We are a regional plant protection service that buys by public tender. Our crews treat steep, wet and small plots that tractors can't enter, and for this we need an electric crop-spraying drone with several rotors that folds for transport.

1. Liquid: a 22 L tank, rated for 20 kg of spray. It must also lift the tank full of water. Our mixing trailers fill through a 60 mm lance.
2. Endurance: 7.5 minutes of hover with 20 kg aboard, on 80% of one battery.
3. Battery: it flies on the packs that we own: 14 cells, 51.8 V, 22 Ah, 240 x 176 x 84 mm, 7.2 kg, with a handle on one end and an anti-spark plug with four signal pins. Crews change them without tools.
4. Spraying: the tank is emptied in 5 minutes or less through the 110-degree, size 02 flat-fan tips that we stock. All fans lie square to the flight line.
5. Size: at most 3.1 m over the blade tips. For transport it stands on its own legs in a bay 1.3 m square and 0.75 m high. Loose parts may travel in a box up to 1 m long.
6. Mass: 28 kg with battery and without liquid, as two people lift it.
7. Safety: if one motor stops with a full tank, the aircraft must still come down under control.
8. Landing: routine touchdowns at 0.5 m/s with a full tank, on hard farm tracks.
9. Surroundings: sun, dust, spray chemicals, and a hose-down every evening.
10. Handling: one person makes it ready from the transport bay in 10 minutes with hand tools. Our own workshop changes motors and arms.
11. Quantity and price: 150 a year. This is a middle-priced machine; tenders are compared on price once all needs are met.
12. Maker: a light-metal workshop that buys in its castings and large plastic shells. It can't laminate composites, and the quantity won't pay for hardened injection moulds.

# The design

**What the brief asks of the lift**

The 28 kg budget plus 20 kg of liquid gives 48 kg. A metal frame will probably exceed that, so I size the supply for 52 kg, and for 54 kg with 22 L of water. Hover then takes 52 x 9.81 = 510 N. Each rotor is to give 220 N at full throttle.

**How many rotors, and which way they fold**

Rotor sizes below fill the 3.1 m limit, with 70 mm between tips.

| Choice | Result | Verdict |
|---|---|---|
| Four rotors, 1,243 mm | 4.85 m² of disc, the least power | Three can't hold it level without spinning fast: fails need 7 |
| Six rotors, 987 mm | 4.59 m² | Chosen, but smaller |
| Eight rotors, 807 mm | 4.09 m², about 6% more power | Two more arms to buy and lift |
| Arms fold up | Thrust opens the joint; a latch 67 mm from the pin holds 107 N m / 0.067 m = 1.6 kN | Loses |
| Arms fold sideways by 90 degrees | Motors reach 725 mm from the centre: 1.45 m wide | Too wide |
| Arms fold down | Thrust shuts the joint | Chosen |

A downward fold ties the rotor size to the legs. The fold pin is 557 mm over the floor, and a motor's radius is 53 mm, so the outer arm can be 504 mm long at most. Rotors of 987 mm would sit 1,057 mm out, and the folded machine would be 1.33 m across: it would enter the bay only when turned by 15 degrees, with about 5 mm to spare on each side. I take 880 mm propellers at 950 mm radius, with the fold at 465 mm. The span is 1,900 + 880 = 2,780 mm. Folded, it is 2 x (465 + 33 + 78) = 1,152 mm wide, with 19 mm under the motors.

One-piece blades find no room beside fully folded arms, so the propellers come off first. With them on and set across the arms, an arm can be lowered 55 degrees for service.

**From rotor to hub**

At full thrust the outer tube (45 x 1.2 mm) is worst at the hinge sleeve's mouth: 220 N x 415 mm / 1,761 mm³ = 52 MPa. The inner arm, with a 2 mm wall, sees 220 x 660 / 2,781 = 52 MPa where its flare ends.

The arm's root is 60 mm high between two 2 mm plates. A spring pin through each plate takes 220 N x 791 mm / 62 mm = 2.8 kN, which bears on the plate with 2,800 / (6 x 2) = 233 MPa. A 40 mm root would raise that to 345 MPa. I choose 7075-T6 for the plates.

**The folding joint**

The pin lies 33 mm under the arm's axis and the latch 34 mm over it. Thrust presses the end faces together; the sprung hook only holds the arm's weight on the ground, about 10 N m / 0.067 m = 150 N. Its face is undercut 8 degrees, so that weight draws it in. To free it, lift the arm and press the tail. A disc spring squeezes the hinge's bronze flanges for about 7 N m of drag, so that a released arm slows before its stop.

**Motor against propeller**

Drive is direct, with a bought 100 rpm/V stator and magnet ring. Peak torque is 10 N m: 10 / 0.0955 N m/A = 105 A, within the 120 A controller. Hover takes 7,300 W / 51.8 V = 141 A, or 24 A for each arm against a plug rated at 60 A. Two 15 x 28 x 7 mm bearings carry the shaft, and the circlip passes thrust into the lower one.

**Tank, battery and legs as one stack**

The tank lies between two tubular landing loops, on two cross ties over their rails. The battery lies in a bay on the tank, under the hub, so both loads stay near the middle. It slides in from the tail and is held by a lipped tray and a strap. The filler stands on a snout 302 mm ahead of the centre, clear of the hub and between two arms; its opening is 80 mm.

**Liquid**

Sump, cock, strainer, pump, flow meter and manifold feed six drop nozzles. The pump gives 5 L/min, or 0.83 L/min for each tip. Each tip seats on a hexagon: arms and hexagon both step by 60 degrees, so every fan can lie across the track.

**Materials and processes at 150 a year**

| Pieces | Material | Process | What it asks of the shape |
|---|---|---|---|
| Hub plates | 7075-T6 | laser, pin holes drilled | flat, 2 mm |
| Inner arm | A356 | investment casting, milled ends | room inside only narrows outward, for the core |
| Hinge halves, pod, pod cap, latch lever, leg sockets | 6061-T6 | milling | cutter radii in inside corners |
| Outer tube, nozzle rod | 6061-T6 | sawn tube | holes only |
| Motor base, bell, cover, propeller cap | 6061-T6 | turning, then milling or drilling | round about one axis |
| Hinge pin, bush | 420 steel, phosphor bronze | turning; pin hardened and ground | relief behind the thread |
| Landing loops, rails | 6061-T6 | bent or sawn, welded, then heat-treated | 65 mm bends, vented rails |
| Tank | HDPE | rotational moulding | even 3 mm wall, round corners |
| Canopy | ASA | thermoforming | about 3 degrees of draft |
| Battery tray | 5052-H32 | laser, folded | 1.5 mm sheet |

Pump, meter, valves, nozzles, propellers, controllers and sensors are bought; the power board is made to this design.

**Leads across the fold**

Two power leads, a signal lead and a 6 mm hose cross each joint in a corrugated conduit. It is anchored in the inner half and slides in a guide in the outer. Slack is coiled in the outer tube.

**Assembly and service**

Motors and limbs are built first, then joined to the lower plate and power board; the upper plate closes the hub. The tank gets its fittings and legs, and the hub is bolted on top. Canopy, propellers and battery come last. The canopy snaps off, the access plate has six screws, and a motor is held by four screws from below.

**Check against the brief**

- Liquid: met. 22 L, 23.4 L to the brim; full thrust is 1,320 N against 530 N at 54 kg. The 60 mm lance passes the 80 mm opening.
- Endurance: 17.6 Ah / 141 A = 7.5 minutes, with no margin; to be tested. A full tank of water shortens it to about 7. If the test falls short, mass must come off, or larger rotors must sit further out, for which the bay leaves 1,300 - 1,152 = 148 mm of width.
- Battery: met. The tray is 244 x 178 mm inside its lips for the pack's 240 x 176 mm, with 21 mm free under the manifold to lift it over the rear lip. It needs only the plug and strap undone.
- Spraying: time met by the ratings, 22 / 5 = 4.4 minutes, fans across the track. That the stocked tips fit the caps' hexagon isn't shown: the buyer must tell us their collar's shape, and if it differs, the caps must change.
- Size: met. 2.78 m open, 1.15 m folded, 0.68 m high. The propellers, 0.88 m long, travel in the box. The 19 mm under folded motors suits a flat floor, not stubble.
- Mass: missed. The aluminium build is estimated at 32 kg. Carbon tube and sheet can be bought, but the outer tubes and hub plates that they would replace weigh only about 2.3 kg, less than the 4 kg to be saved. Question to the buyer: may two people lift it with the pack out, at 32 - 7.2 = 24.8 kg?
- Motor failure: missed until the descent is worked out. With the opposite rotor idling, four must each give 530 / 4 = 133 N of their 220 N. Turning, and tilting toward the dead rotor, then draw on the same difference in thrust, so the heading can't be held on its own and the pilot must land at once. The flight controller must sense the dead motor, let the heading go and steer the descent by satellite position. Whether the turning stays slow enough for that with a full tank has to be worked out first; if not, it takes eight rotors, smaller than in the table so that they still fold into the bay; they add to the missed mass and, as the endurance has no margin, would miss that too.
- Landing: to be tested. I estimate 125 MPa in the legs at 0.5 m/s; at 1 m/s on hard ground they come near yield. As touchdowns are routine, fatigue at the rails' welds has to be worked out before release.
- Surroundings: to be tested. The hub is covered, not sealed, so its board is varnished after soldering, with sockets and terminals masked, and its power units are potted. The pump, the flow meter and the satellite, radio and stop receivers have no sealing rating yet, so sealed ones must be specified. The motors are open, so the test must include their bearings and stators.
- Readying in 10 minutes: to be tested. Six propeller caps need a hook spanner, and the day's first readying includes the trial of the radio stop, with the battery unplugged and plugged in again.
- Workshop changes: to be tested. Four screws free a motor, but its leads to the controller under it are short, which leaves little room to unplug them; if hands can't reach, the leads must be longer. An arm's root pins are driven in and must be pulled.
- Maker: met. No piece needs a hardened injection mould or laminating in the shop.
- Price: not costed. This must be done for 150 a year before the tender.

The arms have no fuses, since one that blew would stop a rotor. Pulling the battery plug would be the only hard stop, and it lies inside the ring of blades, so the pilot has a second one by radio. Its receiver lies on the access plate and bypasses the flight controller: through the power board it works a stop input on each motor controller. Only a coded command sets it off, sent by holding two buttons together for a second; a lost signal or a broken lead leaves the motors running. Since such a break wouldn't show, the crew tries the stop with the rotors idling before the day's first flight. Each arm has its own output on the board, so a chafed arm lead can stop one rotor at most. The receiver's own lead could stop all six, so its stop core lies in a grounded screen: chafing shorts it to ground, and the rotors run on. Once set off, the stop holds until the battery is unplugged.

**Open points**

Not yet in the model that follows:

- Descent with a dead motor, and fatigue at the rails' welds: both hold up release.
- Sealed pump, flow meter and receivers: to be specified before the hose-down test.
- Lifting mass, and the collar of the stocked tips: the buyer's answers are needed before the tender, not before test flights.

design.py (build123d, millimetres) builds the pieces and their assembly, and ends with product, the parts list, where each made piece names the folder of its shop programs. Its other words: bodies: what moves as one, the first standing still; joins: how the copies of a body hold; joints: a tree, each at 0 in the pose drawn; stops: copies that meet at the end of a range; springs: their two ends; cables: drawn only; order: each copy with the way it comes from, and how far; show: about six seconds of the product at work; carries: the load of its use; yearly: how many are made in a year; spec: the ratings, loads, sizes and flows of such a product; drives: what moves each axis; tools: tool points with their payload; balances: it walks, flies, swims or balances. Part 1 of 3:

FILE: design.py
"""Crop-spraying hexacopter, 22 L: six folding arms, six direct-drive rotors, a tank between two landing loops."""
import functools
import math

from build123d import *


# Skeleton. The hull's frame has x along the skids, nose (filler) toward -x; an arm's frame has x outward on the arm's axis.
ARMS, ARM_Z, FOLD_R, ROTOR_R, HEADING = 6, 590, 465, 950, -30
PROP_ANGLES = (90, 153, 29, 101, 142, 33)
FOLD_RANGE, LATCH_RANGE = 90, 17
PITCH = {2.5: 0.45, 3: 0.5, 4: 0.7, 5: 0.8, 6: 1.0, 8: 1.25}
CLEAR = {2.5: 2.9, 3: 3.4, 4: 4.5, 5: 5.5, 6: 6.6}
EDGE_BREAK = 0.3  # on the rims of flat pieces that a hand meets and that are too long to tumble

# Hub: two plates with the arm roots and leg posts between them
PLATE_T, ROOT_H = 2, 60
HUB_FLAT, HUB_BAY_R, HUB_BAY_W = 179, 202, 80
ROOT_BOLTS = [(147, 0), (192, -20), (192, 20)]  # each lies clear of the landing loop beneath it
ROOT_PIN_X, ROOT_PIN = 159, (6, 12)  # a spring pin through each plate takes the 2.8 kN of shear at full thrust
ROOT_PIN_WALL, ROOT_PIN_CHAMFER, ROOT_PIN_PROUD = 1.2, (0.4, 1.4), 2  # ISO 8752; its chamfer stands clear of the plate, so the whole hole bears
ROOT_PIN_Z = ROOT_H / 2 + PLATE_T + ROOT_PIN_PROUD
LEG_POST_D, POST_SPIGOT, CLINCH_HOLE = 10, (8, 1.5), 4.2
OPENING_FLAT, ACCESS_FLAT, ACCESS_SCREW_R, ACCESS_SLOT_Y, ACCESS_SLOT = 77, 89, 83, 54, (48, 14)
WINDOW_R, WINDOW = 146, (22, 56)
BOARD_FLAT, BOARD_T, BOARD_POST_R, BOARD_POST_H = 75, 2, 76, 10
BOARD_HOLE, BOARD_KEEP_OUT = 3.2, 7.5  # no layer has copper under an M3 screw's head or its post
BOARD_Z = -ROOT_H / 2 - PLATE_T + BOARD_POST_H
LEAD_WAY, TERMINALS_AT, GLANDS_AT = -60, [(30, -8), (30, 14)], [(153, -10), (153, 22)]  # plus and minus, along the way that the battery's leads take
TERMINAL, TERMINAL_TAP, TERMINAL_PINS, LUG, LEAD_D, GLAND_D, GLAND_FLATS = (13, 12), 9, (5, 2.54, 1.5), (12, 2.5, 25), 8, 20, 24
GROMMET, DATA_LEAD_AT, ANTENNA_X, RADIO_X = (8.4, 12), (26, -112), 128, 66
PUMP_LEAD_AT, DRIVER_X, DRIVER_HOLES, MODULE_X, MANIFOLD_HOLES = (-96, -20), -134, 28, 128, 20
SIGNAL_AT, BUS_AT, STOP_AT, OUTLETS = (64, 24), (0, 24), (-12, -24), {"pump": (-42, -10), "module": (40, 0)}
SOCKET_R, SOCKET_SIZE, PLUG_LENGTH, PIN_R, PIN_PITCH, PIN_HOLE = 49, (27, 21, 11), 18, 53, 11, 5.3

# Canopy: corners (x, half width, z) of the faceted cores that its skin lies CANOPY_R, or at the crown CROWN_R, outside of
CANOPY_R, CANOPY_WALL, CANOPY_RIM = 6, 1.6, -33
CANOPY_BODY = [(189.2, 36, -45), (184.4, 36, 33), (166, 16, 46)]
CANOPY_BAY = [(150, 44.7, -45), (206.7, 44.7, -45), (150, 40.7, 31), (202.7, 40.7, 31), (140, 30, 46)]
CANOPY_CROWN = [(-162, 50, 26), (-134, 110, 26), (-30, 140, 26), (70, 134, 26), (160, 94, 26), (164, 52, 28),
                (-134, 36, 70), (-114, 92, 68), (5, 110, 68), (72, 106, 66), (122, 50, 69), (-80, 40, 77), (40, 40, 77)]
CROWN_R, EYE_AT, EYE_LENGTH, EYE_R = 14, (42, 148, 74), 130, (26, 18)
NOTCH_W, NOTCH_TOP = 65, 31
BLOCK_R, BLOCK_W, BLOCK_H, BLOCK_Z = 167.5, 24, 12, -28  # clear of the gland nuts' corners at any angle
STUD_R, STUD_BALL, STUD_GROMMET = 172, 6, (4.5, 8)

# Inner arm: rows (x, width, height, corner radius) from the square root to the round end
TUBE_D, TUBE_WALL, ARM_WALL = 45, 1.2, 2
ROOT_ROWS = [(140, 62, ROOT_H, 7), (210, 62, ROOT_H, 7)]
FLARE_ROWS = [ROOT_ROWS[1], (230, 58, 56.5, 9), (250, 52.5, 51.5, 13), (270, 47.5, 47, 18), (290, TUBE_D, TUBE_D, TUBE_D / 2)]
SIDE_BULGE, HOSE_HOLE_X, HOSE_HOLE_D, KEEPER_HOLE = 1.2, FLARE_ROWS[1][0], 12, 4.3
RIB_W, RIB_DEPTH = 10, 8

# Folding joint, about the middle of the joint's faces
SLEEVE_R, SLEEVE_L, SOCKET_DEPTH, SOCKET_D, THROAT_D, THROAT_EDGE, COLLAR = 25, 70, 45, 45.2, 43, 0.5, (48, 5)
CONDUIT_D, CONDUIT_L, GUIDE_T, GUIDE_L, GUIDE_BORE, ANCHOR_BORE = 15.8, 115, 1.5, 8, 17, 14.5  # corrugated conduit NW 13
GUIDE_X = SLEEVE_L - SOCKET_DEPTH - GUIDE_T
DECK_Z, DECK_W, BLEND_R = 27, 14, 5
EAR_X, EAR_L, EAR_Y, EAR_H, EAR_SCREW_Y, SLIT, SLIT_DEPTH, KEEPER_X = 55, 16, 36, 14, 31, 0.8, 35, 46
PIN_Z, PIN_D, LUG_R, LUG_L, FORK_W, FORK_GAP, TONGUE_W, HEEL = -33, 6, 7.5, 22, 28, 16, 13.8, (8, 16)
BUSH_D, BUSH_FLANGE, DISC_SPRING = 8, (14, 1), (5.3, 11, 1.2, 1.35)  # DIN 6796 5, pressed from 1.55 high
PIN_SQUARE, PIN_SQUARE_R, PIN_SQUARE_PLAY, PIN_PROUD = 9, 2.5, 0.15, 1.5  # the pin's head and its window in the fork
TONGUE_FACE = TONGUE_W / 2 + BUSH_FLANGE[1]
LATCH_Z, LATCH_X, CATCH_X, DOWEL_D, CHEEK_W, CHEEK_GAP, CHEEK_TOP = 34, 7, -8, 4, 24, 12, 39
INNER_CHEEK, OUTER_CHEEK, LEVER_W, LEVER_TAIL, LEVER_TOP, LEVER_GROOVE = 16, 22, 11.6, 41, 42.5, (4, 1)
DOWEL_HOLE, HOOK_PLAY, HOOK_TIP, HOOK_UNDERCUT = 3.97, 0.3, 31.5, 8  # the m6 dowels are 0.03 to 0.04 tight
SPRING_X, SPRING_D, SPRING_WIRE, SPRING_COILS, SPRING_SEATS, SPRING_FREE = 22, 7, 0.9, 8, (23.5, 39.5), 21

# Motor pod, about the rotor's axis at the arm's height
POD_R, POD_WALL, POD_BOTTOM, POD_FLOOR, POD_TOP, POD_CHAMFER = 48, 2.5, -28, 2, 6, 2
CLAMP_X, TUBE_END_X, CLAMP_W, CAP_END_X, CAP_GAP = -115, -58, 52, -54, 0.2
CLAMP_SCREWS, CLAMP_EAR_Y, CLAMP_EAR_H, CAP_EAR_H = [(x, y) for x in (-95, -69) for y in (-32, 32)], 37, 10, 5
DUCT_Z, DUCT_D, MOTOR_PCD, BOSS_R, MOTOR_Z, DRAIN_X, DRAIN_D = -11, 18, 76, 5.5, 4, -38, 3
POD_HOLLOWS, POD_HOLLOW = [(-49, -20), (-49, 20)], (12, 25)  # drilled from below, for lightness
CONTROLLER_X, CONTROLLER_HOLES, CONTROLLER_TAP = 8, [(-22, -13), (22, 13)], 7
TUBE_START = FOLD_R + SLEEVE_L - SOCKET_DEPTH
TUBE_L = ROTOR_R + TUBE_END_X - TUBE_START

# Motor and propeller
RING_D, RING_Z, BASE_WEB, LEAD_HOLE = 102, (11, 16), 2, (-31, 13)
BEARING, BEARING_Z, WAVE_H, CIRCLIP = (15, 28, 7), (5, 36), 2, (14.3, 1)  # 6902-2RS, DIN 471 15
STATOR_BORE, STATOR_D, STACK_Z, COIL_END, SLOTS, POLES = 36, 88, (20, 40), 3, 36, 42
CAN_D, CAN_BORE, CAN_Z, AIR_GAP = 100, 95, (17.5, 47), 0.5
BELL_D, BELL_Z, BELL_LIP, BELL_TOP, HUB_D, PROP_Z = 104, 44, 49.5, 56, 38, 72
VANES, VANE_T, VANE_R, VENT_W = 12, 3, (20, 43.5), 17
COVER_D, COVER_T, COVER_LAND_R, COVER_TOP, COVER_PCD = 106, 2, 43, 68, 94
SHAFT_HEAD, SHAFT_BORE, PILOT_D, PILOT_H, PROP_PCD, PROP_HUB_D, PROP_HUB_H = (19, 3), (9, 38), 10, 3, 28, 44, 12
CAP_D, CAP_T, CAP_THREAD, CAP_STEM, DRIVE_PIN_L, DRIVE_PIN_DEPTH = 40, 7, 8, 27, 14, 8
CAP_HOLES, CAP_HOLE = 3, (4, 5)  # in the rim, for a hook spanner DIN 1810 B 40-42
PROP_PITCH = 292
BLADE_ROWS = [(14, 16, -16, 11), (35, 18, -19, 10.5), (65, 22, -26, 9.5), (100, 27, -40, 8.5), (150, 31, -48, 7.5), (200, 32, -44, 6.5),
              (260, 31, -36, 5.5), (320, 28, -28, 4.5), (380, 24, -21, 3.4), (440, 16, -13, 2.2)]  # radius, leading edge, trailing edge, thickness

# Drop nozzle, under the pod's clamp
NOZZLE_X, BRACKET_D, BRACKET_T, BRACKET_SCREW_Y, BRACKET_BOSS, BRACKET_BORE = -86, 46, 3, 18, (27, 32), 8
ROD_D, ROD_WALL, ROD_L, SPIGOT_L, ROD_SCREWS = 18, 1, 158, 45, (32, 150)
BRACKET_KEY = (HOSE_HOLE_D - 0.2, 7)  # stands through pod and tube, and keeps the motor upright
ROD_TOP = POD_BOTTOM - BRACKET_BOSS[1]
VALVE_L, NOZZLE_CAP_L = 44, 26

# Landing loops: corners (x, y, z) of the tube's centre line
LEG_D, LEG_WALL, RAIL_WALL, LEG_BEND, LEG_END_X, COPE_D, COPE_BACK = 22, 2, 1.5, 65, 40, 22.2, 5
LEG_SOCKET, LEG_SOCKET_X, LEG_BORE, LEG_SCREWS = (36, 44, 30), 62, 22.2, [(-10, -16.5), (10, 16.5)]
FOOT, SHOULDER, RAIL_Z = (415, 326, LEG_D / 2), (186, 95, ARM_Z - ROOT_H / 2 - PLATE_T - LEG_SOCKET[2] / 2), 293
RAIL_X, RAIL_Y = (FOOT[i] + (SHOULDER[i] - FOOT[i]) * (RAIL_Z - FOOT[2]) / (SHOULDER[2] - FOOT[2]) for i in (0, 1))
LOOP_H = math.hypot(FOOT[1] - SHOULDER[1], SHOULDER[2] - FOOT[2])
LOOP_LEAN = math.degrees(math.atan2(FOOT[1] - SHOULDER[1], SHOULDER[2] - FOOT[2]))
LEG_RAKE = math.degrees(math.atan2(FOOT[0] - SHOULDER[0], LOOP_H))

# Tank, from the top of the cross ties: corners (x, half width, z) of the cores that its skin lies TANK_R outside of
RAIL_SLEEVE, RAIL_SLEEVE_HOLE, RAIL_VENT, WASHER_M6 = (12, 2, 25), 12.1, (60, 3), (6.4, 12, 1.6)
TIE_W, TIE_T, TIE_HOLE = 22, 2, 10
RAIL_GRIP = TIE_T + RAIL_SLEEVE[2] + WASHER_M6[2]
TANK_Z, TANK_R, TANK_WALL, TANK_BLEND = RAIL_Z + RAIL_SLEEVE[2] / 2 + TIE_T, 14, 3, 5
TANK_MAIN = [(168, 210, 14), (238, 152, 14), (-150, 210, 14), (-232, 88, 14), (158, 174, 122), (218, 108, 122), (-140, 174, 122), (-220, 80, 122)]
TANK_HUMP = [(-40, 187, 70), (40, 187, 70), (-36, 166, 134), (36, 166, 134)]
TANK_SNOUT = [(-210, 62, 26), (-210, 62, 134), (-322, 52, 134), (-356, 22, 134), (-322, 52, 104), (-356, 22, 110)]
TANK_SUMP = [(-130, 150, 22), (130, 150, 22), (-22, 22, -24), (22, 22, -24)]
TANK_BAY = [(-150, 90, 118), (300, 90, 118), (-180, 122, 180), (300, 122, 180)]
TANK_TROUGH = [(x, 12, z) for x in (-118, 118) for z in (114, 130)]
BAY_R, BAY_RIM, BAY_Z, HUMP_Z, GROOVE_X, GROOVE_DEPTH, STUD_Z = 10, 8, 108, 148, 74, 4, 32
NECK_X, NECK_D, NECK_Z, OUTLET_D, OUTLET_Z = -302, 100, (148, 178), 32, (-38, -62)
NECK_RIM, FILLER_HOLE, OUTLET_HOLE, GASKET = 7, 80, 14, (-0.4, 1.6)  # the gaskets are squeezed by a fifth
NECK_PITCH, NECK_THREAD, OUTLET_THREAD, THREAD_PLAY = 6, (-20, 1.75), (-18.5, 1.5), 0.3  # start under the rim, turns
VALVE_PLUG_Z, VALVE_BARB_Z, VALVE_END_Z, VALVE_BORE, BOWL_D = -13, -29, -59, 8, 26  # from the end of the outlet
INSERTS = {6: (8, 14.5), 5: (6.4, 11.5), 3: (4, 8)}  # diameter and depth of the pockets for heat-set inserts
INSERT_FLANGES, INSERT_L = {6: (12, 1.5), 5: (10, 1.3)}, {6: 12.7, 5: 9.5}
RAIL_SCREWS, TRAY_SCREWS = (-135, 135), [(x, y) for x in (-104, 104) for y in (-68, 68)]
BATTERY, HANDLE, STRAP, MAT, MAT_Y = (240, 176, 84), (36, 120, 14), (25, 1.5), (228, 16, 4), 42
TRAY, TRAY_T, TRAY_BEND, TRAY_NOTCH = (BATTERY[0] + 4, BATTERY[1] + 2), 1.5, 1.5, 36  # inside its lips
TRAY_LIPS = {0: (156, 14), 90: (200, 16), 180: (156, 30), 270: (200, 16)}  # length and height, from the rear one round
STRAPPED = TRAY_T + MAT[2] + BATTERY[2]
PUMP_AT, PUMP_FEET, METER_AT, RADAR_AT, MAINS_AT = (-190, -10), (64, 40), (0, 146), (192, 0), (-2, -160)
FOOT_T, FOOT_HOLE, WASHER_M3 = 3, 5, (3.2, 9, 0.8)  # their feet float 1 mm each way under wide washers, as the tank's shrinkage moves its inserts up to 1.5 to each other

BELOW, ABOVE = (Align.CENTER, Align.CENTER, Align.MAX), (Align.CENTER, Align.CENTER, Align.MIN)


def polar(r, angle):
    return r * math.cos(math.radians(angle)), r * math.sin(math.radians(angle))


def circle_of(r, count, start=0):
    return [polar(r, start + 360 * i / count) for i in range(count)]


def turned(x, y, angle):
    return tuple(Vector(x, y).rotate(Axis.Z, angle))[:2]


def drill_depth(d, depth):
    """How deep the core hole goes under a thread of that depth."""
    return depth + 3 * PITCH[d]


def tapped(d, depth):
    """A blind tapped hole, down from z = 0, to be subtracted."""
    with BuildPart() as hole:
        Cylinder(d / 2, depth, align=BELOW)
        Cylinder((d - PITCH[d]) / 2, drill_depth(d, depth), align=BELOW)
    return hole.part


def half_section(points):
    """Half of a round piece's section, from (radius, z) corners."""
    with BuildSketch(Plane.XZ) as section:
        with BuildLine():
            Polyline(*points, close=True)
        make_face()
    return section.sketch


def pebble(corners, radius, turns=(0,)):
    """The faceted solid on corners (x, half width, z), repeated at each of the turns about z, and grown by radius so that its edges are round."""
    with BuildPart() as solid:
        ConvexPolyhedron([(*turned(x, side * y, turn), z) for x, y, z in corners for side in (1, -1) for turn in turns], align=Align.NONE)
        offset(amount=radius)
    return solid.part


def inside_corners(sketch):
    """The corners of a sketch that a cutter can't leave sharp."""
    face = sketch.face()
    return [v for v in face.outer_wire().vertices() if sum(face.is_inside(Vector(v) + Vector(*polar(0.1, 7 + 20 * i))) for i in range(18)) > 9]


def rim_edges(plate):
    """The outline of a flat piece, on both its faces."""
    return [edge for face in plate.faces().filter_by(Plane.XY) for edge in face.outer_wire().edges()]


# ---------------------------------------------------------------- hub

ARM_ANGLES = [360 * k / ARMS - HEADING for k in range(ARMS)]  # in the hull's frame
HUB_HOLES = [turned(x, y, a) for a in ARM_ANGLES for x, y in ROOT_BOLTS]
ROOT_PINS = [polar(ROOT_PIN_X, a) for a in ARM_ANGLES]
TERMINALS, GLANDS = ([turned(x, y, LEAD_WAY) for x, y in points] for points in (TERMINALS_AT, GLANDS_AT))
LEG_HOLES = [(end * (LEG_SOCKET_X + dx), side * (dy - SHOULDER[1])) for side in (1, -1) for end in (-1, 1) for dx, dy in LEG_SCREWS]
SMALL_HOLES = [(DRIVER_X - DRIVER_HOLES, 0), (DRIVER_X + DRIVER_HOLES, 0), (-MANIFOLD_HOLES, 0), (MANIFOLD_HOLES, 0)]


def hub_outline(leg_hole):
    with BuildSketch() as outline:
        RegularPolygon(HUB_FLAT, ARMS, major_radius=False, rotation=30)
        with PolarLocations(HUB_BAY_R - 20, ARMS, 30):
            Rectangle(40, HUB_BAY_W)
        with PolarLocations(HUB_BAY_R + 10, ARMS, 30):
            Rectangle(20, HUB_BAY_W, mode=Mode.SUBTRACT)
        fillet(outline.vertices(), 5)
        with Locations(*HUB_HOLES):
            Circle(CLEAR[5] / 2, mode=Mode.SUBTRACT)
        with Locations(*ROOT_PINS):
            Circle(ROOT_PIN[0] / 2, mode=Mode.SUBTRACT)
        with Locations(*LEG_HOLES):
            Circle(leg_hole / 2, mode=Mode.SUBTRACT)
    return outline.sketch


def make_lower_plate():
    with BuildPart() as plate:
        with BuildSketch():
            add(hub_outline(POST_SPIGOT[0]))
            with Locations(*SMALL_HOLES):
                Circle(CLEAR[3] / 2, mode=Mode.SUBTRACT)
            with PolarLocations(STUD_R, ARMS):
                Circle(STUD_GROMMET[1] / 2, mode=Mode.SUBTRACT)
            with PolarLocations(BOARD_POST_R, ARMS):
                Circle(CLINCH_HOLE / 2, mode=Mode.SUBTRACT)  # M3 self-clinching standoff
            with Locations(PUMP_LEAD_AT, DATA_LEAD_AT):
                Circle(GROMMET[1] / 2, mode=Mode.SUBTRACT)
            with Locations(*GLANDS):
                Circle((GLAND_D + 0.5) / 2, mode=Mode.SUBTRACT)  # M20 cable gland
        extrude(amount=PLATE_T)
        chamfer(rim_edges(plate), EDGE_BREAK)
    return plate.part


def make_upper_plate():
    with BuildPart() as plate:
        with BuildSketch():
            add(hub_outline(CLEAR[5]))
            with BuildSketch(mode=Mode.SUBTRACT) as opening:
                RegularPolygon(OPENING_FLAT, ARMS, major_radius=False)  # the power board lifts out here
                fillet(opening.vertices(), 8)
            with PolarLocations(BLOCK_R + 13, ARMS):
                RectangleRounded(30, BLOCK_W + 4, 2, mode=Mode.SUBTRACT)  # the canopy's blocks pass here
            with PolarLocations(0, 2), PolarLocations(WINDOW_R, 2, 60, 120):  # the antennas stand fore and aft
                RectangleRounded(*WINDOW, 8, mode=Mode.SUBTRACT)
            with PolarLocations(ACCESS_SCREW_R, ARMS, 30):
                Circle(CLINCH_HOLE / 2, mode=Mode.SUBTRACT)  # M3 self-clinching nut
        extrude(amount=PLATE_T)
    return plate.part


def make_access_plate():
    with BuildPart() as plate:
        with BuildSketch() as outline:
            RegularPolygon(ACCESS_FLAT, ARMS, major_radius=False)
            fillet(outline.vertices(), 10)
            with PolarLocations(ACCESS_SCREW_R, ARMS, 30):
                Circle(CLEAR[3] / 2, mode=Mode.SUBTRACT)
            with Locations((0, ACCESS_SLOT_Y), (0, -ACCESS_SLOT_Y)):
                SlotOverall(*ACCESS_SLOT, mode=Mode.SUBTRACT)
        extrude(amount=PLATE_T)
    return plate.part


POST_SECTION = [((POST_SPIGOT[0] - 0.8) / 2, -POST_SPIGOT[1]), ((POST_SPIGOT[0] - 0.2) / 2, 0.3 - POST_SPIGOT[1]), ((POST_SPIGOT[0] - 0.2) / 2, 0), (LEG_POST_D / 2, 0),
                (LEG_POST_D / 2, ROOT_H - 0.4), (LEG_POST_D / 2 - 0.4, ROOT_H), (CLEAR[5] / 2, ROOT_H), (CLEAR[5] / 2, -POST_SPIGOT[1])]


def make_leg_post():
    with BuildPart() as post:  # a leg socket's screw comes down through it, so that both plates bear the leg
        revolve(half_section(POST_SECTION), Axis.Z)
    return post.part


def make_power_board():
    with BuildPart() as board:
        with BuildSketch():
            RegularPolygon(BOARD_FLAT, ARMS, major_radius=False)
            with PolarLocations(BOARD_POST_R, ARMS):
                Circle(BOARD_HOLE / 2, mode=Mode.SUBTRACT)
            with PolarLocations(PIN_R, ARMS, 30), GridLocations(0, PIN_PITCH, 1, 2):
                Circle(PIN_HOLE / 2, mode=Mode.SUBTRACT)
            count, pitch, hole = TERMINAL_PINS
            with Locations(Rot(0, 0, LEAD_WAY)), Locations(*TERMINALS_AT), GridLocations(pitch, pitch, count, count):
                Circle(hole / 2, mode=Mode.SUBTRACT)
        extrude(amount=BOARD_T)
    return board.part


@functools.cache
def canopy_form(inset):
    """The canopy's skin as a solid, or what lies inset inside it: a hexagonal body, a bay at each arm and a raised crown."""
    r = CANOPY_R - inset
    with BuildPart() as eye:
        with BuildSketch():
            with BuildLine():
                ThreePointArc((-EYE_LENGTH / 2, EYE_R[1] + inset), (0, EYE_R[0] + inset), (EYE_LENGTH / 2, EYE_R[1] + inset))
                Polyline((EYE_LENGTH / 2, EYE_R[1] + inset), (EYE_LENGTH / 2, 0), (-EYE_LENGTH / 2, 0), (-EYE_LENGTH / 2, EYE_R[1] + inset))
            make_face()
        revolve(axis=Axis.X)
    with BuildPart() as form:
        add(pebble(CANOPY_BODY, r, ARM_ANGLES))
        for angle in ARM_ANGLES:
            add(pebble(CANOPY_BAY, r, [angle]))
        add(pebble(CANOPY_CROWN, CROWN_R - inset))
        for side in (1, -1):
            with Locations(Pos(EYE_AT[0], side * EYE_AT[1], EYE_AT[2]) * Rot(0, 0, -side * 3.5) * Rot(90, 0, 0)):
                add(eye.part, mode=Mode.SUBTRACT)
    return form.part


def make_canopy():
    with BuildPart() as canopy:
        add(canopy_form(0))
        add(canopy_form(CANOPY_WALL), mode=Mode.SUBTRACT)
        split(bisect_by=Plane.XY.offset(CANOPY_RIM))
        with PolarLocations(HUB_BAY_R + 5, ARMS, 30), Locations((0, 0, NOTCH_TOP)):
            Box(24, NOTCH_W, 80, align=BELOW, mode=Mode.SUBTRACT)
    return canopy.part


def skirt_inside(z):
    """How far the inner face of the canopy's flats lies from the centre at that height."""
    (low, z0), (high, z1) = ((turned(x, y, -30)[0], h) for x, y, h in CANOPY_BODY[:2])
    slope = (high - low) / (z1 - z0)
    return low + slope * (z - z0) + (CANOPY_R - CANOPY_WALL) * math.hypot(1, slope)


def make_canopy_block():
    low, high = BLOCK_Z, BLOCK_Z + BLOCK_H
    with BuildPart() as block:
        extrude(half_section([(BLOCK_R, low), (skirt_inside(low), low), (skirt_inside(high), high), (BLOCK_R, high)]), BLOCK_W / 2, both=True)
        with Locations((STUD_R, 0)):
            Cylinder(4 / 2, ROOT_H, mode=Mode.SUBTRACT)  # M3 heat-set insert
    return block.part


def make_damping_pad():
    with BuildPart() as pad:
        with BuildSketch():
            RectangleRounded(46, 68, 4)
            RectangleRounded(22, 44, 4, mode=Mode.SUBTRACT)
        extrude(amount=4)
    return pad.part


# ---------------------------------------------------------------- arms

def arm_section(row, inside):
    """Eight edges round the arm at a row: a square with round corners and bulging sides, which becomes a circle as the corners grow."""
    x, width, height, corner = row
    roundness = (corner - ROOT_ROWS[0][3]) / (TUBE_D / 2 - ROOT_ROWS[0][3])
    y, z, r = (v - ARM_WALL * inside for v in (width / 2, height / 2, corner))
    lean = 30 * roundness  # each corner's arc gives this much to the arcs beside it
    side = max(lean, math.degrees(2 * SIDE_BULGE / (height / 2 - corner))) if roundness < 0.3 else lean
    sag = lambda half, angle: half * math.tan(math.radians(angle / 2))
    cy, cz = y - r - sag(z - r, side), z - r - sag(y - r, lean)
    a, m, b = (Vector(cy, cz) + Vector(*polar(r, angle)) for angle in (side, 45, 90 - lean))
    flip = lambda p, sy, sz: (p.X * sy, p.Y * sz)
    with BuildLine(Plane.YZ.offset(x)) as outline:
        for s in (1, -1):
            ThreePointArc(flip(a, s, -s), (s * y, 0), flip(a, s, s))
            ThreePointArc(flip(a, s, s), flip(m, s, s), flip(b, s, s))
            if lean:
                ThreePointArc(flip(b, s, s), (0, s * z), flip(b, -s, s))
            else:
                Line(flip(b, s, s), flip(b, -s, s))
            ThreePointArc(flip(b, -s, s), flip(m, -s, s), flip(a, -s, s))
    return Face(Wire(outline.line.edges()))


ARM_END = FOLD_R - SLEEVE_L + SOCKET_DEPTH


@functools.cache
def arm_form(inside):
    """The inner arm as a solid, or the room in it. A rib for each root screw runs on into the flare, so the room only narrows outward."""
    with BuildPart() as form:
        for rows in (ROOT_ROWS, FLARE_ROWS):
            loft([arm_section(row, inside) for row in rows])
        with Locations(Pos(ARM_END, 0, 0) * Rot(0, 90, 0)):
            Cylinder(TUBE_D / 2 - ARM_WALL * inside, ARM_END - FLARE_ROWS[-1][0], align=BELOW)
        for x, y in ROOT_BOLTS if inside else ():
            width = RIB_W + abs(y)  # the outer ones fill the corners
            with BuildSketch(Plane.YZ.offset(x - RIB_DEPTH)), Locations((1.5 * y, 0)), GridLocations(0, ROOT_H, 1, 2):
                RectangleRounded(width, 2 * RIB_DEPTH, 1.5)
            extrude(amount=FLARE_ROWS[-1][0] - x, mode=Mode.SUBTRACT)
    return form.part


def make_inner_arm():
    with BuildPart() as arm:
        add(arm_form(False))
        add(arm_form(True), mode=Mode.SUBTRACT)
        with Locations(*ROOT_BOLTS):
            Hole(5 / 2)
        with Locations((ROOT_PIN_X, 0)):
            Hole(ROOT_PIN[0] / 2)
        with Locations((FOLD_R - KEEPER_X, 0)):
            Cylinder(KEEPER_HOLE / 2, TUBE_D, align=ABOVE, mode=Mode.SUBTRACT)
        with Locations((HOSE_HOLE_X, 0)):
            Cylinder(HOSE_HOLE_D / 2, ROOT_H, align=BELOW, mode=Mode.SUBTRACT)
    return arm.part


def make_outer_tube():
    with BuildPart() as tube:
        with BuildSketch(Plane.YZ):
            Circle(TUBE_D / 2)
            Circle(TUBE_D / 2 - TUBE_WALL, mode=Mode.SUBTRACT)
        extrude(amount=TUBE_L)
        with Locations((FOLD_R + KEEPER_X - TUBE_START, 0)):
            Cylinder(KEEPER_HOLE / 2, TUBE_D, align=ABOVE, mode=Mode.SUBTRACT)
        with Locations((ROTOR_R + NOZZLE_X - TUBE_START, 0)):
            Cylinder(HOSE_HOLE_D / 2, TUBE_D, align=BELOW, mode=Mode.SUBTRACT)
    return tube.part


def sleeve_section(x, width, low, high):
    """The sleeve's circle with a bar across it, blended in by the cutter's radius."""
    with BuildSketch(Plane.YZ.offset(x)) as section:
        Circle(SLEEVE_R)
        with Locations((0, (low + high) / 2)):
            Rectangle(width, high - low)
        fillet(inside_corners(section.sketch_local), BLEND_R)
    return section.sketch


def hinge_half(way, cheek, lug_width, heel):
    """A slit sleeve that lies toward way along x, with its clamp ears, the latch's cheeks on top and the pivot's lug underneath."""
    along = dict(dir=(way, 0, 0))
    with BuildPart() as half:
        extrude(sleeve_section(0, DECK_W, 0, DECK_Z + BLEND_R), SLEEVE_L - COLLAR[1], **along)
        split(bisect_by=Plane.XY.offset(DECK_Z), keep=Keep.BOTTOM)
        with Locations(Rot(0, way * 90, 0)):
            Cylinder(COLLAR[0] / 2, SLEEVE_L, align=ABOVE)
        extrude(sleeve_section(way * (EAR_X - EAR_L / 2), 2 * EAR_Y, -EAR_H / 2, EAR_H / 2), EAR_L, **along)
        with BuildPart(mode=Mode.PRIVATE) as cheeks:
            extrude(sleeve_section(0, CHEEK_W, 0, CHEEK_TOP), cheek, **along)
            fillet(cheeks.edges().filter_by(Axis.Y).group_by(Axis.Z)[-1], 4)
            with Locations((0, 0, DECK_Z)):
                Box(4 * cheek, CHEEK_GAP, CHEEK_TOP, align=ABOVE, mode=Mode.SUBTRACT)
        add(cheeks.part)
        extrude(sleeve_section(0, FORK_W, -SLEEVE_R, 0), LUG_L, **along)
        with BuildSketch(Plane.XZ) as lug:
            top, foot = PIN_Z + LUG_R, (way * (LUG_L - 3), -SLEEVE_R)
            Polygon(*[(0, 1 - SLEEVE_R), (0, top), (-way * 2.2, top), (-way * LUG_R * 0.87, PIN_Z + LUG_R / 2), *heel, (way * LUG_R / 2, PIN_Z - LUG_R * 0.87), foot,
                      (way * LUG_L, -SLEEVE_R), (way * LUG_L, 1 - SLEEVE_R)][::way], align=None)
            fillet(lug.vertices().sort_by_distance(foot)[0], BLEND_R)
            with Locations((0, PIN_Z)):
                Circle(LUG_R)
        extrude(amount=lug_width / 2, both=True)
        with Locations(Rot(0, way * 90, 0)):
            Cylinder(THROAT_D / 2, SLEEVE_L, align=ABOVE, mode=Mode.SUBTRACT)
            Cone(THROAT_D / 2 + THROAT_EDGE, THROAT_D / 2, THROAT_EDGE, align=ABOVE, mode=Mode.SUBTRACT)
            with Locations((0, 0, SLEEVE_L)):
                Cylinder(SOCKET_D / 2, SLEEVE_L - GUIDE_X, align=BELOW, mode=Mode.SUBTRACT)  # 45 mm arm tube
                Cone(SOCKET_D / 2, SOCKET_D / 2 + 0.5, 0.5, align=BELOW, mode=Mode.SUBTRACT)
        with Locations((way * SLEEVE_L, 0)):
            Box(2 * SLIT_DEPTH, 4 * EAR_Y, SLIT, mode=Mode.SUBTRACT)
        with Locations((way * EAR_X, EAR_SCREW_Y), (way * EAR_X, -EAR_SCREW_Y)):
            Cylinder(CLEAR[4] / 2, EAR_H, align=ABOVE, mode=Mode.SUBTRACT)
            Cylinder(4 / 2, EAR_H, align=BELOW, mode=Mode.SUBTRACT)
        with Locations((way * KEEPER_X, 0)):
            Cylinder(4 / 2, 2 * DECK_Z, align=ABOVE, mode=Mode.SUBTRACT)
    return half.part


def make_inner_hinge():
    with BuildPart() as hinge:
        add(hinge_half(-1, INNER_CHEEK, FORK_W, []))
        with Locations((0, FORK_GAP / 2 - TONGUE_FACE, -SLEEVE_R)):  # the tongue is drawn against the nut's side of the fork
            Box(4 * LUG_L, FORK_GAP, 4 * LUG_R, align=BELOW, mode=Mode.SUBTRACT)
        with Locations(Pos(0, 0, PIN_Z) * Rot(90, 0, 0)):
            Hole(PIN_D / 2)
        with BuildSketch(Plane.XZ), Locations((0, PIN_Z)):
            RectangleRounded(PIN_SQUARE, PIN_SQUARE, PIN_SQUARE_R)
        extrude(amount=-FORK_W, mode=Mode.SUBTRACT)
        with Locations(Pos(CATCH_X, 0, LATCH_Z) * Rot(90, 0, 0)):
            Hole(DOWEL_HOLE / 2)
    return hinge.part


def make_outer_hinge():
    reach = PIN_Z + SLEEVE_R  # folded, the heel lies against the inner half's belly
    with BuildPart() as hinge:
        add(hinge_half(1, OUTER_CHEEK, TONGUE_W, [(-LUG_R, PIN_Z), (reach, PIN_Z - HEEL[0]), (reach, PIN_Z - HEEL[1]), (reach / 2, PIN_Z - HEEL[1])]))
        with Locations(Pos(0, 0, PIN_Z) * Rot(90, 0, 0)):
            Hole(BUSH_D / 2)
        with Locations(Pos(LATCH_X, 0, LATCH_Z) * Rot(90, 0, 0)):
            Hole(DOWEL_HOLE / 2)
        with Locations((SPRING_X, 0, SPRING_SEATS[0])):
            Cylinder((SPRING_D + 0.5) / 2, 5, align=ABOVE, mode=Mode.SUBTRACT)
    return hinge.part


LEVER_UNDER = LATCH_Z + (DECK_Z - LATCH_Z + (LEVER_TAIL - LATCH_X) * math.sin(math.radians(LATCH_RANGE))) / math.cos(math.radians(LATCH_RANGE))


def make_latch_lever():
    """The hook's face is undercut, so the arm's weight draws it in; it is freed by lifting the arm and then pressing the tail."""
    hook, throat = CATCH_X - DOWEL_D / 2 - HOOK_PLAY, LATCH_Z + DOWEL_D / 2 + 0.2
    face = [(hook + (LATCH_Z - z) * math.tan(math.radians(HOOK_UNDERCUT)), z) for z in (HOOK_TIP, throat)]
    with BuildPart() as lever:
        with BuildSketch(Plane.XZ) as side:
            Polygon((LEVER_TAIL, LEVER_UNDER), (LEVER_TAIL, LEVER_TOP), (hook - 9, LEVER_TOP), (hook - 9, 38.5), (hook - 1.8, HOOK_TIP), *face,
                    (-4, throat), (0.5, DECK_Z), (3, DECK_Z), (11, 29.5), (14, LEVER_UNDER), align=None)
            fillet(inside_corners(side.sketch_local) + list(side.vertices().group_by(Axis.Y)[-1]), 2)
        extrude(amount=LEVER_W / 2, both=True)
        with Locations((0, 0, LEVER_TOP)):
            Box(3 * LEVER_TAIL, LEVER_GROOVE[0], 2 * LEVER_GROOVE[1], mode=Mode.SUBTRACT)
        with Locations(Pos(LATCH_X, 0, LATCH_Z) * Rot(90, 0, 0)):
            Hole(4.1 / 2)
        with Locations((SPRING_X, 0, SPRING_SEATS[1])):
            Cylinder((SPRING_D + 1.5) / 2, 6, align=BELOW, mode=Mode.SUBTRACT)
    return lever.part


def make_latch_spring():
    with BuildPart() as spring:
        Cylinder(SPRING_D / 2, SPRING_SEATS[1] - SPRING_SEATS[0], align=ABOVE)
        Hole(SPRING_D / 2 - SPRING_WIRE)
    return spring.part


PIN_SHOULDER, PIN_RELIEF, PIN_TIP = FORK_W / 2 - TONGUE_FACE, (FORK_W - 1, FORK_W + 0.6), FORK_W + 9
PIN_SECTION = [(0, PIN_SHOULDER), (PIN_D / 2 - 0.02, PIN_SHOULDER), (PIN_D / 2 - 0.02, PIN_RELIEF[0]),
               (1.9, PIN_RELIEF[0]), (1.9, PIN_RELIEF[1]), (5 / 2, PIN_RELIEF[1]), (5 / 2, PIN_TIP - 0.6), (1.9, PIN_TIP), (0, PIN_TIP)]


def make_hinge_pin():
    """Its square head slides in one cheek of the fork, which keeps it from turning with the arm, and presses the bushed tongue on the other.
    The nut is set in medium thread lock for 7 N m of drag, about 3.7 kN on the disc spring:
    an unlatched arm (10 N m) slows to a halt just short of its heel, and a folded one stays folded."""
    with BuildPart() as pin:  # hardened, and its shank ground
        with BuildSketch(Plane.XY.offset(-PIN_PROUD)):
            RectangleRounded(PIN_SQUARE - PIN_SQUARE_PLAY, PIN_SQUARE - PIN_SQUARE_PLAY, PIN_SQUARE_R)
        extrude(amount=PIN_PROUD + PIN_SHOULDER)
        chamfer(pin.edges().group_by(Axis.Z)[0], EDGE_BREAK)
        revolve(half_section(PIN_SECTION), Axis.Z)
    return pin.part


BUSH_L, BUSH_R = TONGUE_W / 2 - 0.2, (BUSH_D + 0.03) / 2
BUSH_OUTSIDE = [(BUSH_R - 0.3, BUSH_L), (BUSH_R, BUSH_L - 0.3), (BUSH_R, 0), (BUSH_FLANGE[0] / 2, 0), (BUSH_FLANGE[0] / 2, -BUSH_FLANGE[1])]


def make_hinge_bush():
    with BuildPart() as bush:  # one is pressed in from each side, and their flanges are the friction faces
        revolve(half_section(BUSH_OUTSIDE + [(PIN_D / 2, -BUSH_FLANGE[1]), (PIN_D / 2, BUSH_L)]), Axis.Z)
    return bush.part


def make_conduit_anchor():
    with BuildPart() as anchor:  # lies under the inner arm's end; the conduit's last ridge snaps through it
        Cylinder((TUBE_D - 0.2) / 2, GUIDE_T, align=ABOVE)
        Hole(ANCHOR_BORE / 2)
    return anchor.part


GUIDE_OUTSIDE = [(GUIDE_BORE / 2 + 2.5, GUIDE_L), (GUIDE_BORE / 2 + 2.5, GUIDE_T), ((TUBE_D - 0.2) / 2, GUIDE_T), ((TUBE_D - 0.2) / 2, 0)]
GUIDE_INSIDE = [(GUIDE_BORE / 2 + 1.5, 0), (GUIDE_BORE / 2, 2.5), (GUIDE_BORE / 2, GUIDE_L - 2.5), (GUIDE_BORE / 2 + 1.5, GUIDE_L)]


def make_conduit_guide():
    with BuildPart() as guide:  # lies under the outer tube's end; the conduit slides in it, and is kept 7 mm off the joint's edges
        revolve(half_section(GUIDE_OUTSIDE + GUIDE_INSIDE), Axis.Z)
    return guide.part


# ---------------------------------------------------------------- pod and motor

EAR_SPAN = (CLAMP_SCREWS[0][0] - 8, CLAMP_SCREWS[-1][0] + 8)
MOTOR_SCREWS, MOTOR_SCREW_Z = circle_of(MOTOR_PCD / 2, 4, 45), POD_BOTTOM + 4.2
CONTROLLER_SCREWS = [(CONTROLLER_X + x, y) for x, y in CONTROLLER_HOLES]


def pod_plan(ears):
    """A drum that tapers into the clamp, with or without the clamp's ears."""
    neck = Vector(EAR_SPAN[1] - 4, CLAMP_W / 2)
    tangent = polar(POD_R, math.degrees(math.atan2(neck.Y, neck.X) - math.acos(POD_R / neck.length)))
    with BuildSketch() as plan:
        with BuildLine():
            Polyline(tangent, neck, (CLAMP_X, neck.Y), (CLAMP_X, -neck.Y), (neck.X, -neck.Y), (tangent[0], -tangent[1]))
            ThreePointArc((tangent[0], -tangent[1]), (POD_R, 0), tangent)
        make_face()
        if ears:
            with Locations((sum(EAR_SPAN) / 2, 0)):
                RectangleRounded(EAR_SPAN[1] - EAR_SPAN[0], 2 * CLAMP_EAR_Y, 3)
            fillet(inside_corners(plan.sketch_local), 4)
    return plan.sketch


def make_pod():
    with BuildPart() as pod:
        extrude(pod_plan(False), -POD_BOTTOM, dir=(0, 0, -1))
        chamfer(pod.edges().group_by(Axis.Z)[0], POD_CHAMFER)
        extrude(pod_plan(True), CLAMP_EAR_H, dir=(0, 0, -1))
        Cylinder(POD_R, POD_TOP, align=ABOVE)
        with BuildSketch(Plane.XY.offset(POD_BOTTOM + POD_FLOOR)) as room:
            Circle(POD_R - POD_WALL)
            with PolarLocations(MOTOR_PCD / 2 + 5, 4, 45):
                SlotCenterToCenter(10, 2 * BOSS_R, mode=Mode.SUBTRACT)
            fillet([v for v in room.vertices() if Vector(v).length > POD_R - POD_WALL - 0.01 and abs(v.Y) > 1], 5)
        extrude(amount=-2 * POD_BOTTOM, mode=Mode.SUBTRACT)
        with Locations((0, 0, MOTOR_Z)):
            Cylinder(POD_R - POD_WALL, POD_TOP, align=ABOVE, mode=Mode.SUBTRACT)
        with Locations(Pos(TUBE_END_X, 0, 0) * Rot(0, 90, 0)):
            Cylinder(TUBE_D / 2, 2 * SOCKET_DEPTH, align=BELOW, mode=Mode.SUBTRACT)  # 45 mm arm tube
            with Locations((-DUCT_Z, 0)):
                Cylinder(DUCT_D / 2, 25, align=ABOVE, mode=Mode.SUBTRACT)
        with Locations(*[(x, y, MOTOR_SCREW_Z) for x, y in MOTOR_SCREWS]):
            Hole(CLEAR[4] / 2)
            Cylinder(8 / 2, 5, align=BELOW, mode=Mode.SUBTRACT)
        with Locations(*CLAMP_SCREWS):
            Cylinder(4 / 2, CLAMP_EAR_H, align=BELOW, mode=Mode.SUBTRACT)
        with Locations(*CONTROLLER_SCREWS):
            Hole(CLEAR[3] / 2)
        with Locations(*[(x, y, POD_BOTTOM) for x, y in POD_HOLLOWS]):
            Cylinder(POD_HOLLOW[0] / 2, POD_HOLLOW[1], align=ABOVE, mode=Mode.SUBTRACT)
        with Locations((DRAIN_X, 0, POD_BOTTOM)):
            Cylinder(DRAIN_D / 2, POD_FLOOR, align=ABOVE, mode=Mode.SUBTRACT)
        with Locations(Pos(NOZZLE_X, 0, POD_BOTTOM) * Rot(180, 0, 0)):
            Hole(HOSE_HOLE_D / 2)
            with Locations((0, BRACKET_SCREW_Y), (0, -BRACKET_SCREW_Y)):
                add(tapped(3, 8), mode=Mode.SUBTRACT)
    return pod.part


def make_pod_cap():
    top = CAP_GAP + CAP_EAR_H
    with BuildPart() as cap:
        extrude(sleeve_section(EAR_SPAN[0], 2 * CLAMP_EAR_Y, -top, top), EAR_SPAN[1] - EAR_SPAN[0], dir=(1, 0, 0))
        fillet(cap.edges().filter_by(Axis.Z).filter_by(lambda e: abs(e.center().Y) > CLAMP_EAR_Y - 1), 4)
        with Locations(Pos(CLAMP_X, 0, 0) * Rot(0, 90, 0)):
            Cylinder(SLEEVE_R, CAP_END_X - CLAMP_X, align=ABOVE)
            Cylinder(TUBE_D / 2, TUBE_END_X + 1 - CLAMP_X, align=ABOVE, mode=Mode.SUBTRACT)  # 45 mm arm tube
        split(bisect_by=Plane.XY.offset(CAP_GAP))
        with Locations(*CLAMP_SCREWS):
            Hole(CLEAR[4] / 2)
    return cap.part


BASE_TOP, SEAT_D, HOUSING_R, JOURNAL_R = BEARING_Z[1] + BEARING[2], STATOR_BORE - 0.05, (BEARING[1] + 0.02) / 2, (BEARING[0] + 0.005) / 2
BASE_OUTSIDE = [(POD_R - POD_WALL - 0.55, MOTOR_Z), (POD_R - POD_WALL - 0.05, MOTOR_Z + 0.5), (POD_R - POD_WALL - 0.05, RING_Z[0]), (RING_D / 2, RING_Z[0]), (RING_D / 2, RING_Z[1]),
                (20, RING_Z[1]), (20, STACK_Z[0]), (SEAT_D / 2, STACK_Z[0]), (SEAT_D / 2, BASE_TOP - 0.5), (SEAT_D / 2 - 0.5, BASE_TOP)]
BASE_INSIDE = [(HOUSING_R + 0.4, BASE_TOP), (HOUSING_R, BASE_TOP - 0.4), (HOUSING_R, BEARING_Z[1] - WAVE_H), (12, BEARING_Z[1] - WAVE_H),
               (12, BEARING_Z[0] + BEARING[2]), (HOUSING_R, BEARING_Z[0] + BEARING[2]), (HOUSING_R, MOTOR_Z + 0.4), (HOUSING_R + 0.4, MOTOR_Z)]  # two 6902 bearings, H7


def sectors(radii, count, rib, start, corner):
    """Round-cornered windows between ribs that run outward from the axis, the first rib at start."""
    with BuildSketch() as windows:
        Circle(radii[1])
        Circle(radii[0], mode=Mode.SUBTRACT)
        with PolarLocations(sum(radii) / 2, count, start):
            Rectangle(radii[1] - radii[0] + 6, rib, mode=Mode.SUBTRACT)
        fillet(windows.vertices().filter_by(lambda v: abs(v.Y) > 1e-6), corner)
    return windows.sketch


def make_motor_base():
    with BuildPart() as base:
        revolve(half_section(BASE_OUTSIDE + BASE_INSIDE), Axis.Z)
        extrude(sectors((17, 43.5), 4, 8, 45, 4.5), RING_Z[1] - BASE_WEB, dir=(0, 0, 1), mode=Mode.SUBTRACT)
        with Locations(*MOTOR_SCREWS):
            Hole(4 / 2)
        with Locations((LEAD_HOLE[0], 0)):
            Hole(LEAD_HOLE[1] / 2)
    return base.part


BELL_OUTSIDE = [(SHAFT_HEAD[0] / 2, BASE_TOP), (SHAFT_HEAD[0] / 2, BELL_Z), (CAN_BORE / 2 - 0.52, BELL_Z), (CAN_BORE / 2 - 0.02, BELL_Z + 0.5), (CAN_BORE / 2 - 0.02, CAN_Z[1]),
                (BELL_D / 2, CAN_Z[1]), (BELL_D / 2, BELL_TOP), (HUB_D / 2, BELL_TOP), (HUB_D / 2, PROP_Z - 0.5), (HUB_D / 2 - 0.5, PROP_Z)]
BELL_INSIDE = [(SHAFT_HEAD[0] / 2 + 0.1, PROP_Z), (SHAFT_HEAD[0] / 2 + 0.1, PROP_Z - SHAFT_HEAD[1]), (BEARING[0] / 2 + 0.5, PROP_Z - SHAFT_HEAD[1]),
               (BEARING[0] / 2, PROP_Z - SHAFT_HEAD[1] - 0.5), (BEARING[0] / 2, BASE_TOP)]
COVER_SCREWS, DRIVE_PINS = circle_of(COVER_PCD / 2, 6, 45), circle_of(PROP_PCD / 2, 2, 45)


def make_bell():
    with BuildPart() as bell:  # its vanes are spokes, and pump air out under the cover; with ring and shaft it is balanced to G 2.5 by epoxy putty between them
        revolve(half_section(BELL_OUTSIDE + BELL_INSIDE), Axis.Z)
        extrude(sectors(VANE_R, VANES, VANE_T, 180 / VANES, 2.6), PROP_Z, dir=(0, 0, 1), mode=Mode.SUBTRACT)
        with PolarLocations(VANE_R[1] + 6, VANES), Locations((0, 0, BELL_LIP)):
            Box(16, VENT_W, 10, align=ABOVE, mode=Mode.SUBTRACT)
        with Locations(*[(x, y, BELL_TOP) for x, y in COVER_SCREWS]):
            add(tapped(2.5, 5), mode=Mode.SUBTRACT)
        with Locations(*[(x, y, PROP_Z) for x, y in DRIVE_PINS]):
            for d, depth in ((DOWEL_HOLE, DRIVE_PIN_DEPTH), (DOWEL_D - 0.2, DRIVE_PIN_DEPTH + 1.5)):
                Cylinder(d / 2, depth, align=BELOW, mode=Mode.SUBTRACT)
    return bell.part


COVER_OUTSIDE = [(COVER_D / 2, BELL_TOP), (COVER_D / 2, BELL_TOP + COVER_T - 0.5), (COVER_D / 2 - 0.5, BELL_TOP + COVER_T), (COVER_LAND_R, BELL_TOP + COVER_T), (HUB_D / 2 + 3, COVER_TOP), (HUB_D / 2 + 0.1, COVER_TOP)]
COVER_INSIDE = [(HUB_D / 2 + 0.1, COVER_TOP - 1), (COVER_LAND_R - 0.5, BELL_TOP)]


def make_bell_cover():
    with BuildPart() as cover:
        revolve(half_section(COVER_OUTSIDE + COVER_INSIDE), Axis.Z)
        with Locations(*COVER_SCREWS):
            Hole(CLEAR[2.5] / 2)
    return cover.part


# Thrust goes by the circlip into the lower bearing, which is bonded. The upper one floats on a wave spring, which preloads both the same way as thrust does.
SHAFT_FOOT, SHAFT_TOP, SHAFT_TAP, SHAFT_GROOVE = BEARING_Z[0] - 3, PROP_Z - 0.2, 17, (BEARING_Z[0] - CIRCLIP[1] - 0.1, BEARING_Z[0])
BELL_SEAT_R = (BEARING[0] + 0.04) / 2

SHAFT_SECTION = [(0, SHAFT_FOOT), (JOURNAL_R - 0.5, SHAFT_FOOT), (JOURNAL_R, SHAFT_FOOT + 0.5), (JOURNAL_R, BASE_TOP + 1), (BELL_SEAT_R, BASE_TOP + 2),
                 (BELL_SEAT_R, PROP_Z - SHAFT_HEAD[1]), (SHAFT_HEAD[0] / 2, PROP_Z - SHAFT_HEAD[1]), (SHAFT_HEAD[0] / 2, SHAFT_TOP), (0, SHAFT_TOP)]  # journals k5


def make_shaft():
    """For either hand of the cap's thread."""
    with BuildPart() as shaft:
        revolve(half_section(SHAFT_SECTION), Axis.Z)
        revolve(half_section([(r, z) for r, heights in ((CIRCLIP[0] / 2, SHAFT_GROOVE), (BEARING[0], SHAFT_GROOVE[::-1])) for z in heights]), Axis.Z, mode=Mode.SUBTRACT)
        with Locations((0, 0, SHAFT_TOP)):
            add(tapped(CAP_THREAD, SHAFT_TAP), mode=Mode.SUBTRACT)
            CounterSinkHole(PILOT_D / 2, PILOT_D / 2 + 0.5, PILOT_H, counter_sink_angle=90)
        with Locations((0, 0, SHAFT_FOOT)):
            Cylinder(SHAFT_BORE[0] / 2, SHAFT_BORE[1], align=ABOVE, mode=Mode.SUBTRACT)
    return shaft.part


CAP_RELIEF = (-PROP_HUB_H - 5, -PROP_HUB_H - 2.5)
CAP_SECTION = [(0, -CAP_STEM), (CAP_THREAD / 2 - 0.9, -CAP_STEM), (CAP_THREAD / 2, 0.9 - CAP_STEM), (CAP_THREAD / 2, CAP_RELIEF[0]), (3.1, CAP_RELIEF[0]), (3.1, CAP_RELIEF[1]),
               (PILOT_D / 2 - 0.53, CAP_RELIEF[1]), (PILOT_D / 2 - 0.03, CAP_RELIEF[1] + 0.5), (PILOT_D / 2 - 0.03, 0), (CAP_D / 2, 0), (CAP_D / 2, CAP_T - 1), (CAP_D / 2 - 1, CAP_T), (0, CAP_T)]


def make_propeller_cap():
    """Run down by its knurl and tightened to 6 N m with a hook spanner, so that the propeller can't rock on the bell; it comes off for folding.
    Two pins carry the drive; the thread runs against the rotor, so drag can't undo it."""
    with BuildPart() as cap:  # its shank centres the propeller, and its M8 stem screws into the shaft
        revolve(half_section(CAP_SECTION), Axis.Z)
        with PolarLocations(CAP_D / 2, CAP_HOLES), Locations(Pos(0, 0, CAP_T / 2) * Rot(0, 90, 0)):
            Cylinder(CAP_HOLE[0] / 2, CAP_HOLE[1], align=BELOW, mode=Mode.SUBTRACT)
    return cap.part


def make_stator():
    height = STACK_Z[1] - STACK_Z[0]
    with BuildPart() as stator:
        with BuildSketch(Plane.XY.offset(STACK_Z[0])):
            Circle(STATOR_D / 2)
            with PolarLocations(STATOR_D / 2 - 5, SLOTS, 180 / SLOTS):
                Rectangle(14, 1.6, mode=Mode.SUBTRACT)
            Circle(STATOR_BORE / 2, mode=Mode.SUBTRACT)
            add(sectors((22, 29), 6, 5, 30, 2), mode=Mode.SUBTRACT)
        extrude(amount=height)
    return stator.part


def make_winding():
    with BuildPart() as winding:  # the end turns of the coils and the ring of wire that joins them; the wire in the slots is left out
        with BuildSketch(Plane.XY.offset(STACK_Z[0])):
            with PolarLocations(STATOR_D / 2 - 6.5, SLOTS):
                Rectangle(10, 4.6)
            Circle(STATOR_D / 2 - 10.5)
            Circle(STATOR_D / 2 - 14, mode=Mode.SUBTRACT)
        extrude(amount=-COIL_END)
    return winding.part


def make_magnet_ring():
    depth = (CAN_BORE - STATOR_D) / 2 - AIR_GAP
    with BuildPart() as ring:
        with Locations((0, 0, CAN_Z[0])):
            Cylinder(CAN_D / 2, CAN_Z[1] - CAN_Z[0], align=ABOVE)
        Hole(CAN_BORE / 2)
        with BuildSketch(Plane.XY.offset(STACK_Z[0])):
            with PolarLocations(CAN_BORE / 2 - depth / 2 + 0.25, POLES):
                Rectangle(depth + 0.5, 5.5)
        extrude(amount=STACK_Z[1] - STACK_Z[0])
    return ring.part


def make_propeller(hand):
    """Two twisted blades on a round hub; hand 1 turns anticlockwise, seen from above."""
    with BuildPart() as blade:
        for r, lead, trail, thick in BLADE_ROWS:
            twist = math.atan(PROP_PITCH / (2 * math.pi * r)) * min(1, max(0, r - 20) / 90) ** 1.5
            blunt = max(0, 1 - r / 100)
            chord = lambda f, lift: (hand * (lead + (trail - lead) * f), PROP_HUB_H / 2 + (lead + (trail - lead) * f) * math.tan(twist) + lift * thick)
            foil = [(1, 0, 0), (0.75, 0.4, 0.42), (0.4, 0.68, 0.5), (0.12, 0.5, 0.38), (0, 0, 0), (0.12, -0.28, -0.38), (0.4, -0.3, -0.5), (0.75, -0.1, -0.42)]
            points = [chord(f, thin + (full - thin) * blunt) for f, thin, full in foil]
            with BuildSketch(Plane.YZ.offset(r)):
                with BuildLine():
                    Spline(*points, points[0])
                make_face()
        loft()
    with BuildPart() as propeller:
        Cylinder(PROP_HUB_D / 2, PROP_HUB_H, align=ABOVE)
        with PolarLocations(0, 2):
            add(blade.part)
        Hole(PILOT_D / 2)
        with PolarLocations(PROP_PCD / 2, 4, 45):
            Hole(4.1 / 2)
    return propeller.part


def make_motor_controller():
    with BuildPart() as case:  # potted in an aluminium case, which is screwed to the pod's floor on thermal paste
        with BuildSketch():
            RectangleRounded(56, 38, 4)
        extrude(amount=13)
        with Locations((12, 0, 17)), GridLocations(0, 18, 1, 2):
            Cylinder(5, 24, rotation=(0, 90, 0))
        with Locations(*CONTROLLER_HOLES):
            Cylinder(3 / 2, CONTROLLER_TAP, align=ABOVE, mode=Mode.SUBTRACT)
    return case.part


# ---------------------------------------------------------------- nozzles

SPIGOT_D = ROD_D - 2 * ROD_WALL - 0.1
BRACKET_OUTSIDE = [(SPIGOT_D / 2 - 0.5, -BRACKET_BOSS[1] - SPIGOT_L), (SPIGOT_D / 2, 0.5 - BRACKET_BOSS[1] - SPIGOT_L), (SPIGOT_D / 2, -BRACKET_BOSS[1]), (BRACKET_BOSS[0] / 2 - 3, -BRACKET_BOSS[1]),
                   (BRACKET_BOSS[0] / 2, 3 - BRACKET_BOSS[1]), (BRACKET_BOSS[0] / 2, -BRACKET_T), (BRACKET_D / 2, -BRACKET_T), (BRACKET_D / 2, 0)]
BRACKET_TOP = [(BRACKET_KEY[0] / 2, 0), (BRACKET_KEY[0] / 2, BRACKET_KEY[1] - 0.5), (BRACKET_KEY[0] / 2 - 0.5, BRACKET_KEY[1]),
               (BRACKET_BORE / 2 + 0.5, BRACKET_KEY[1]), (BRACKET_BORE / 2, BRACKET_KEY[1] - 0.5)]


def make_nozzle_bracket():
    with BuildPart() as bracket:
        revolve(half_section(BRACKET_OUTSIDE + BRACKET_TOP + [(BRACKET_BORE / 2, -BRACKET_BOSS[1] - SPIGOT_L)]), Axis.Z)
        with Locations((0, BRACKET_SCREW_Y), (0, -BRACKET_SCREW_Y)):
            Hole(CLEAR[3] / 2)
        with Locations(Pos(0, 0, -BRACKET_BOSS[1] - ROD_SCREWS[0]) * Rot(90, 0, 0)):
            Cylinder(3 / 2, ROD_D, align=ABOVE, mode=Mode.SUBTRACT)
    return bracket.part


def make_nozzle_rod():
    with BuildPart() as rod:
        Cylinder(ROD_D / 2, ROD_L, align=BELOW)
        Hole(ROD_D / 2 - ROD_WALL)
        with Locations(*[Pos(0, 0, -z) * Rot(90, 0, 0) for z in ROD_SCREWS]):
            Cylinder(CLEAR[3] / 2, ROD_D, align=ABOVE, mode=Mode.SUBTRACT)
    return rod.part


def make_nozzle_body():
    with BuildPart() as body:  # push-in shank, side valve with its ribbed knob, and a spout whose bayonet lugs are left off
        revolve(half_section([(3, 18), (SPIGOT_D / 2, 18), (SPIGOT_D / 2, 0), (10.5, 0), (10.5, -32), (8.5, -34), (8.5, -VALVE_L), (2, -VALVE_L), (2, 2), (3, 2)]), Axis.Z)
        with Locations(Pos(-6, 0, -19) * Rot(0, -90, 0)):
            Cylinder(10, 12, align=ABOVE)
            with Locations((0, 0, 10)):
                Cylinder(14, 14, align=ABOVE)
                with PolarLocations(14, 6):
                    Box(3, 3, 14, align=ABOVE)
                Cylinder(7, 24, align=ABOVE)
        with Locations(Pos(0, 0, ROD_L - ROD_SCREWS[1]) * Rot(90, 0, 0)):
            Cylinder(3 / 2, ROD_D, align=ABOVE, mode=Mode.SUBTRACT)
    return body.part


def tip_collar():
    """A hexagon, which seats in the cap in steps of 60 degrees: on each arm one of them lays the fan across the track."""
    with BuildSketch() as collar:
        RegularPolygon(14 / 2, 6, major_radius=False)
    return collar.sketch


def make_nozzle_cap():
    with BuildPart() as cap:
        revolve(half_section([(8.5, 8), (16, 8), (17, 6), (17, -8), (13, 8 - NOZZLE_CAP_L), (6, 8 - NOZZLE_CAP_L), (6, 0), (8.5, 0)]), Axis.Z)
        extrude(tip_collar(), -2, mode=Mode.SUBTRACT)
        with PolarLocations(14, 2, 90), Locations((0, 0, -2)):
            Box(11, 5, NOZZLE_CAP_L - 6, align=BELOW)
        with PolarLocations(16, 4, 30), Locations((0, 0, -1)):
            Cylinder(3, 12)
    return cap.part


def make_nozzle_tip():
    with BuildPart() as tip:
        revolve(half_section([(0, 0), (5.9, 0), (5.9, -18), (4, -22), (0, -22)]), Axis.Z)
        extrude(tip_collar(), -2)
        revolve(half_section([(0, 0), (2, 0), (2, -17), (0.5, -19), (0.5, -22), (0, -22)]), Axis.Z, mode=Mode.SUBTRACT)
        with Locations((0, 0, -22)):
            Box(12, 1.2, 4, mode=Mode.SUBTRACT)  # the slot that spreads the fan
    return tip.part
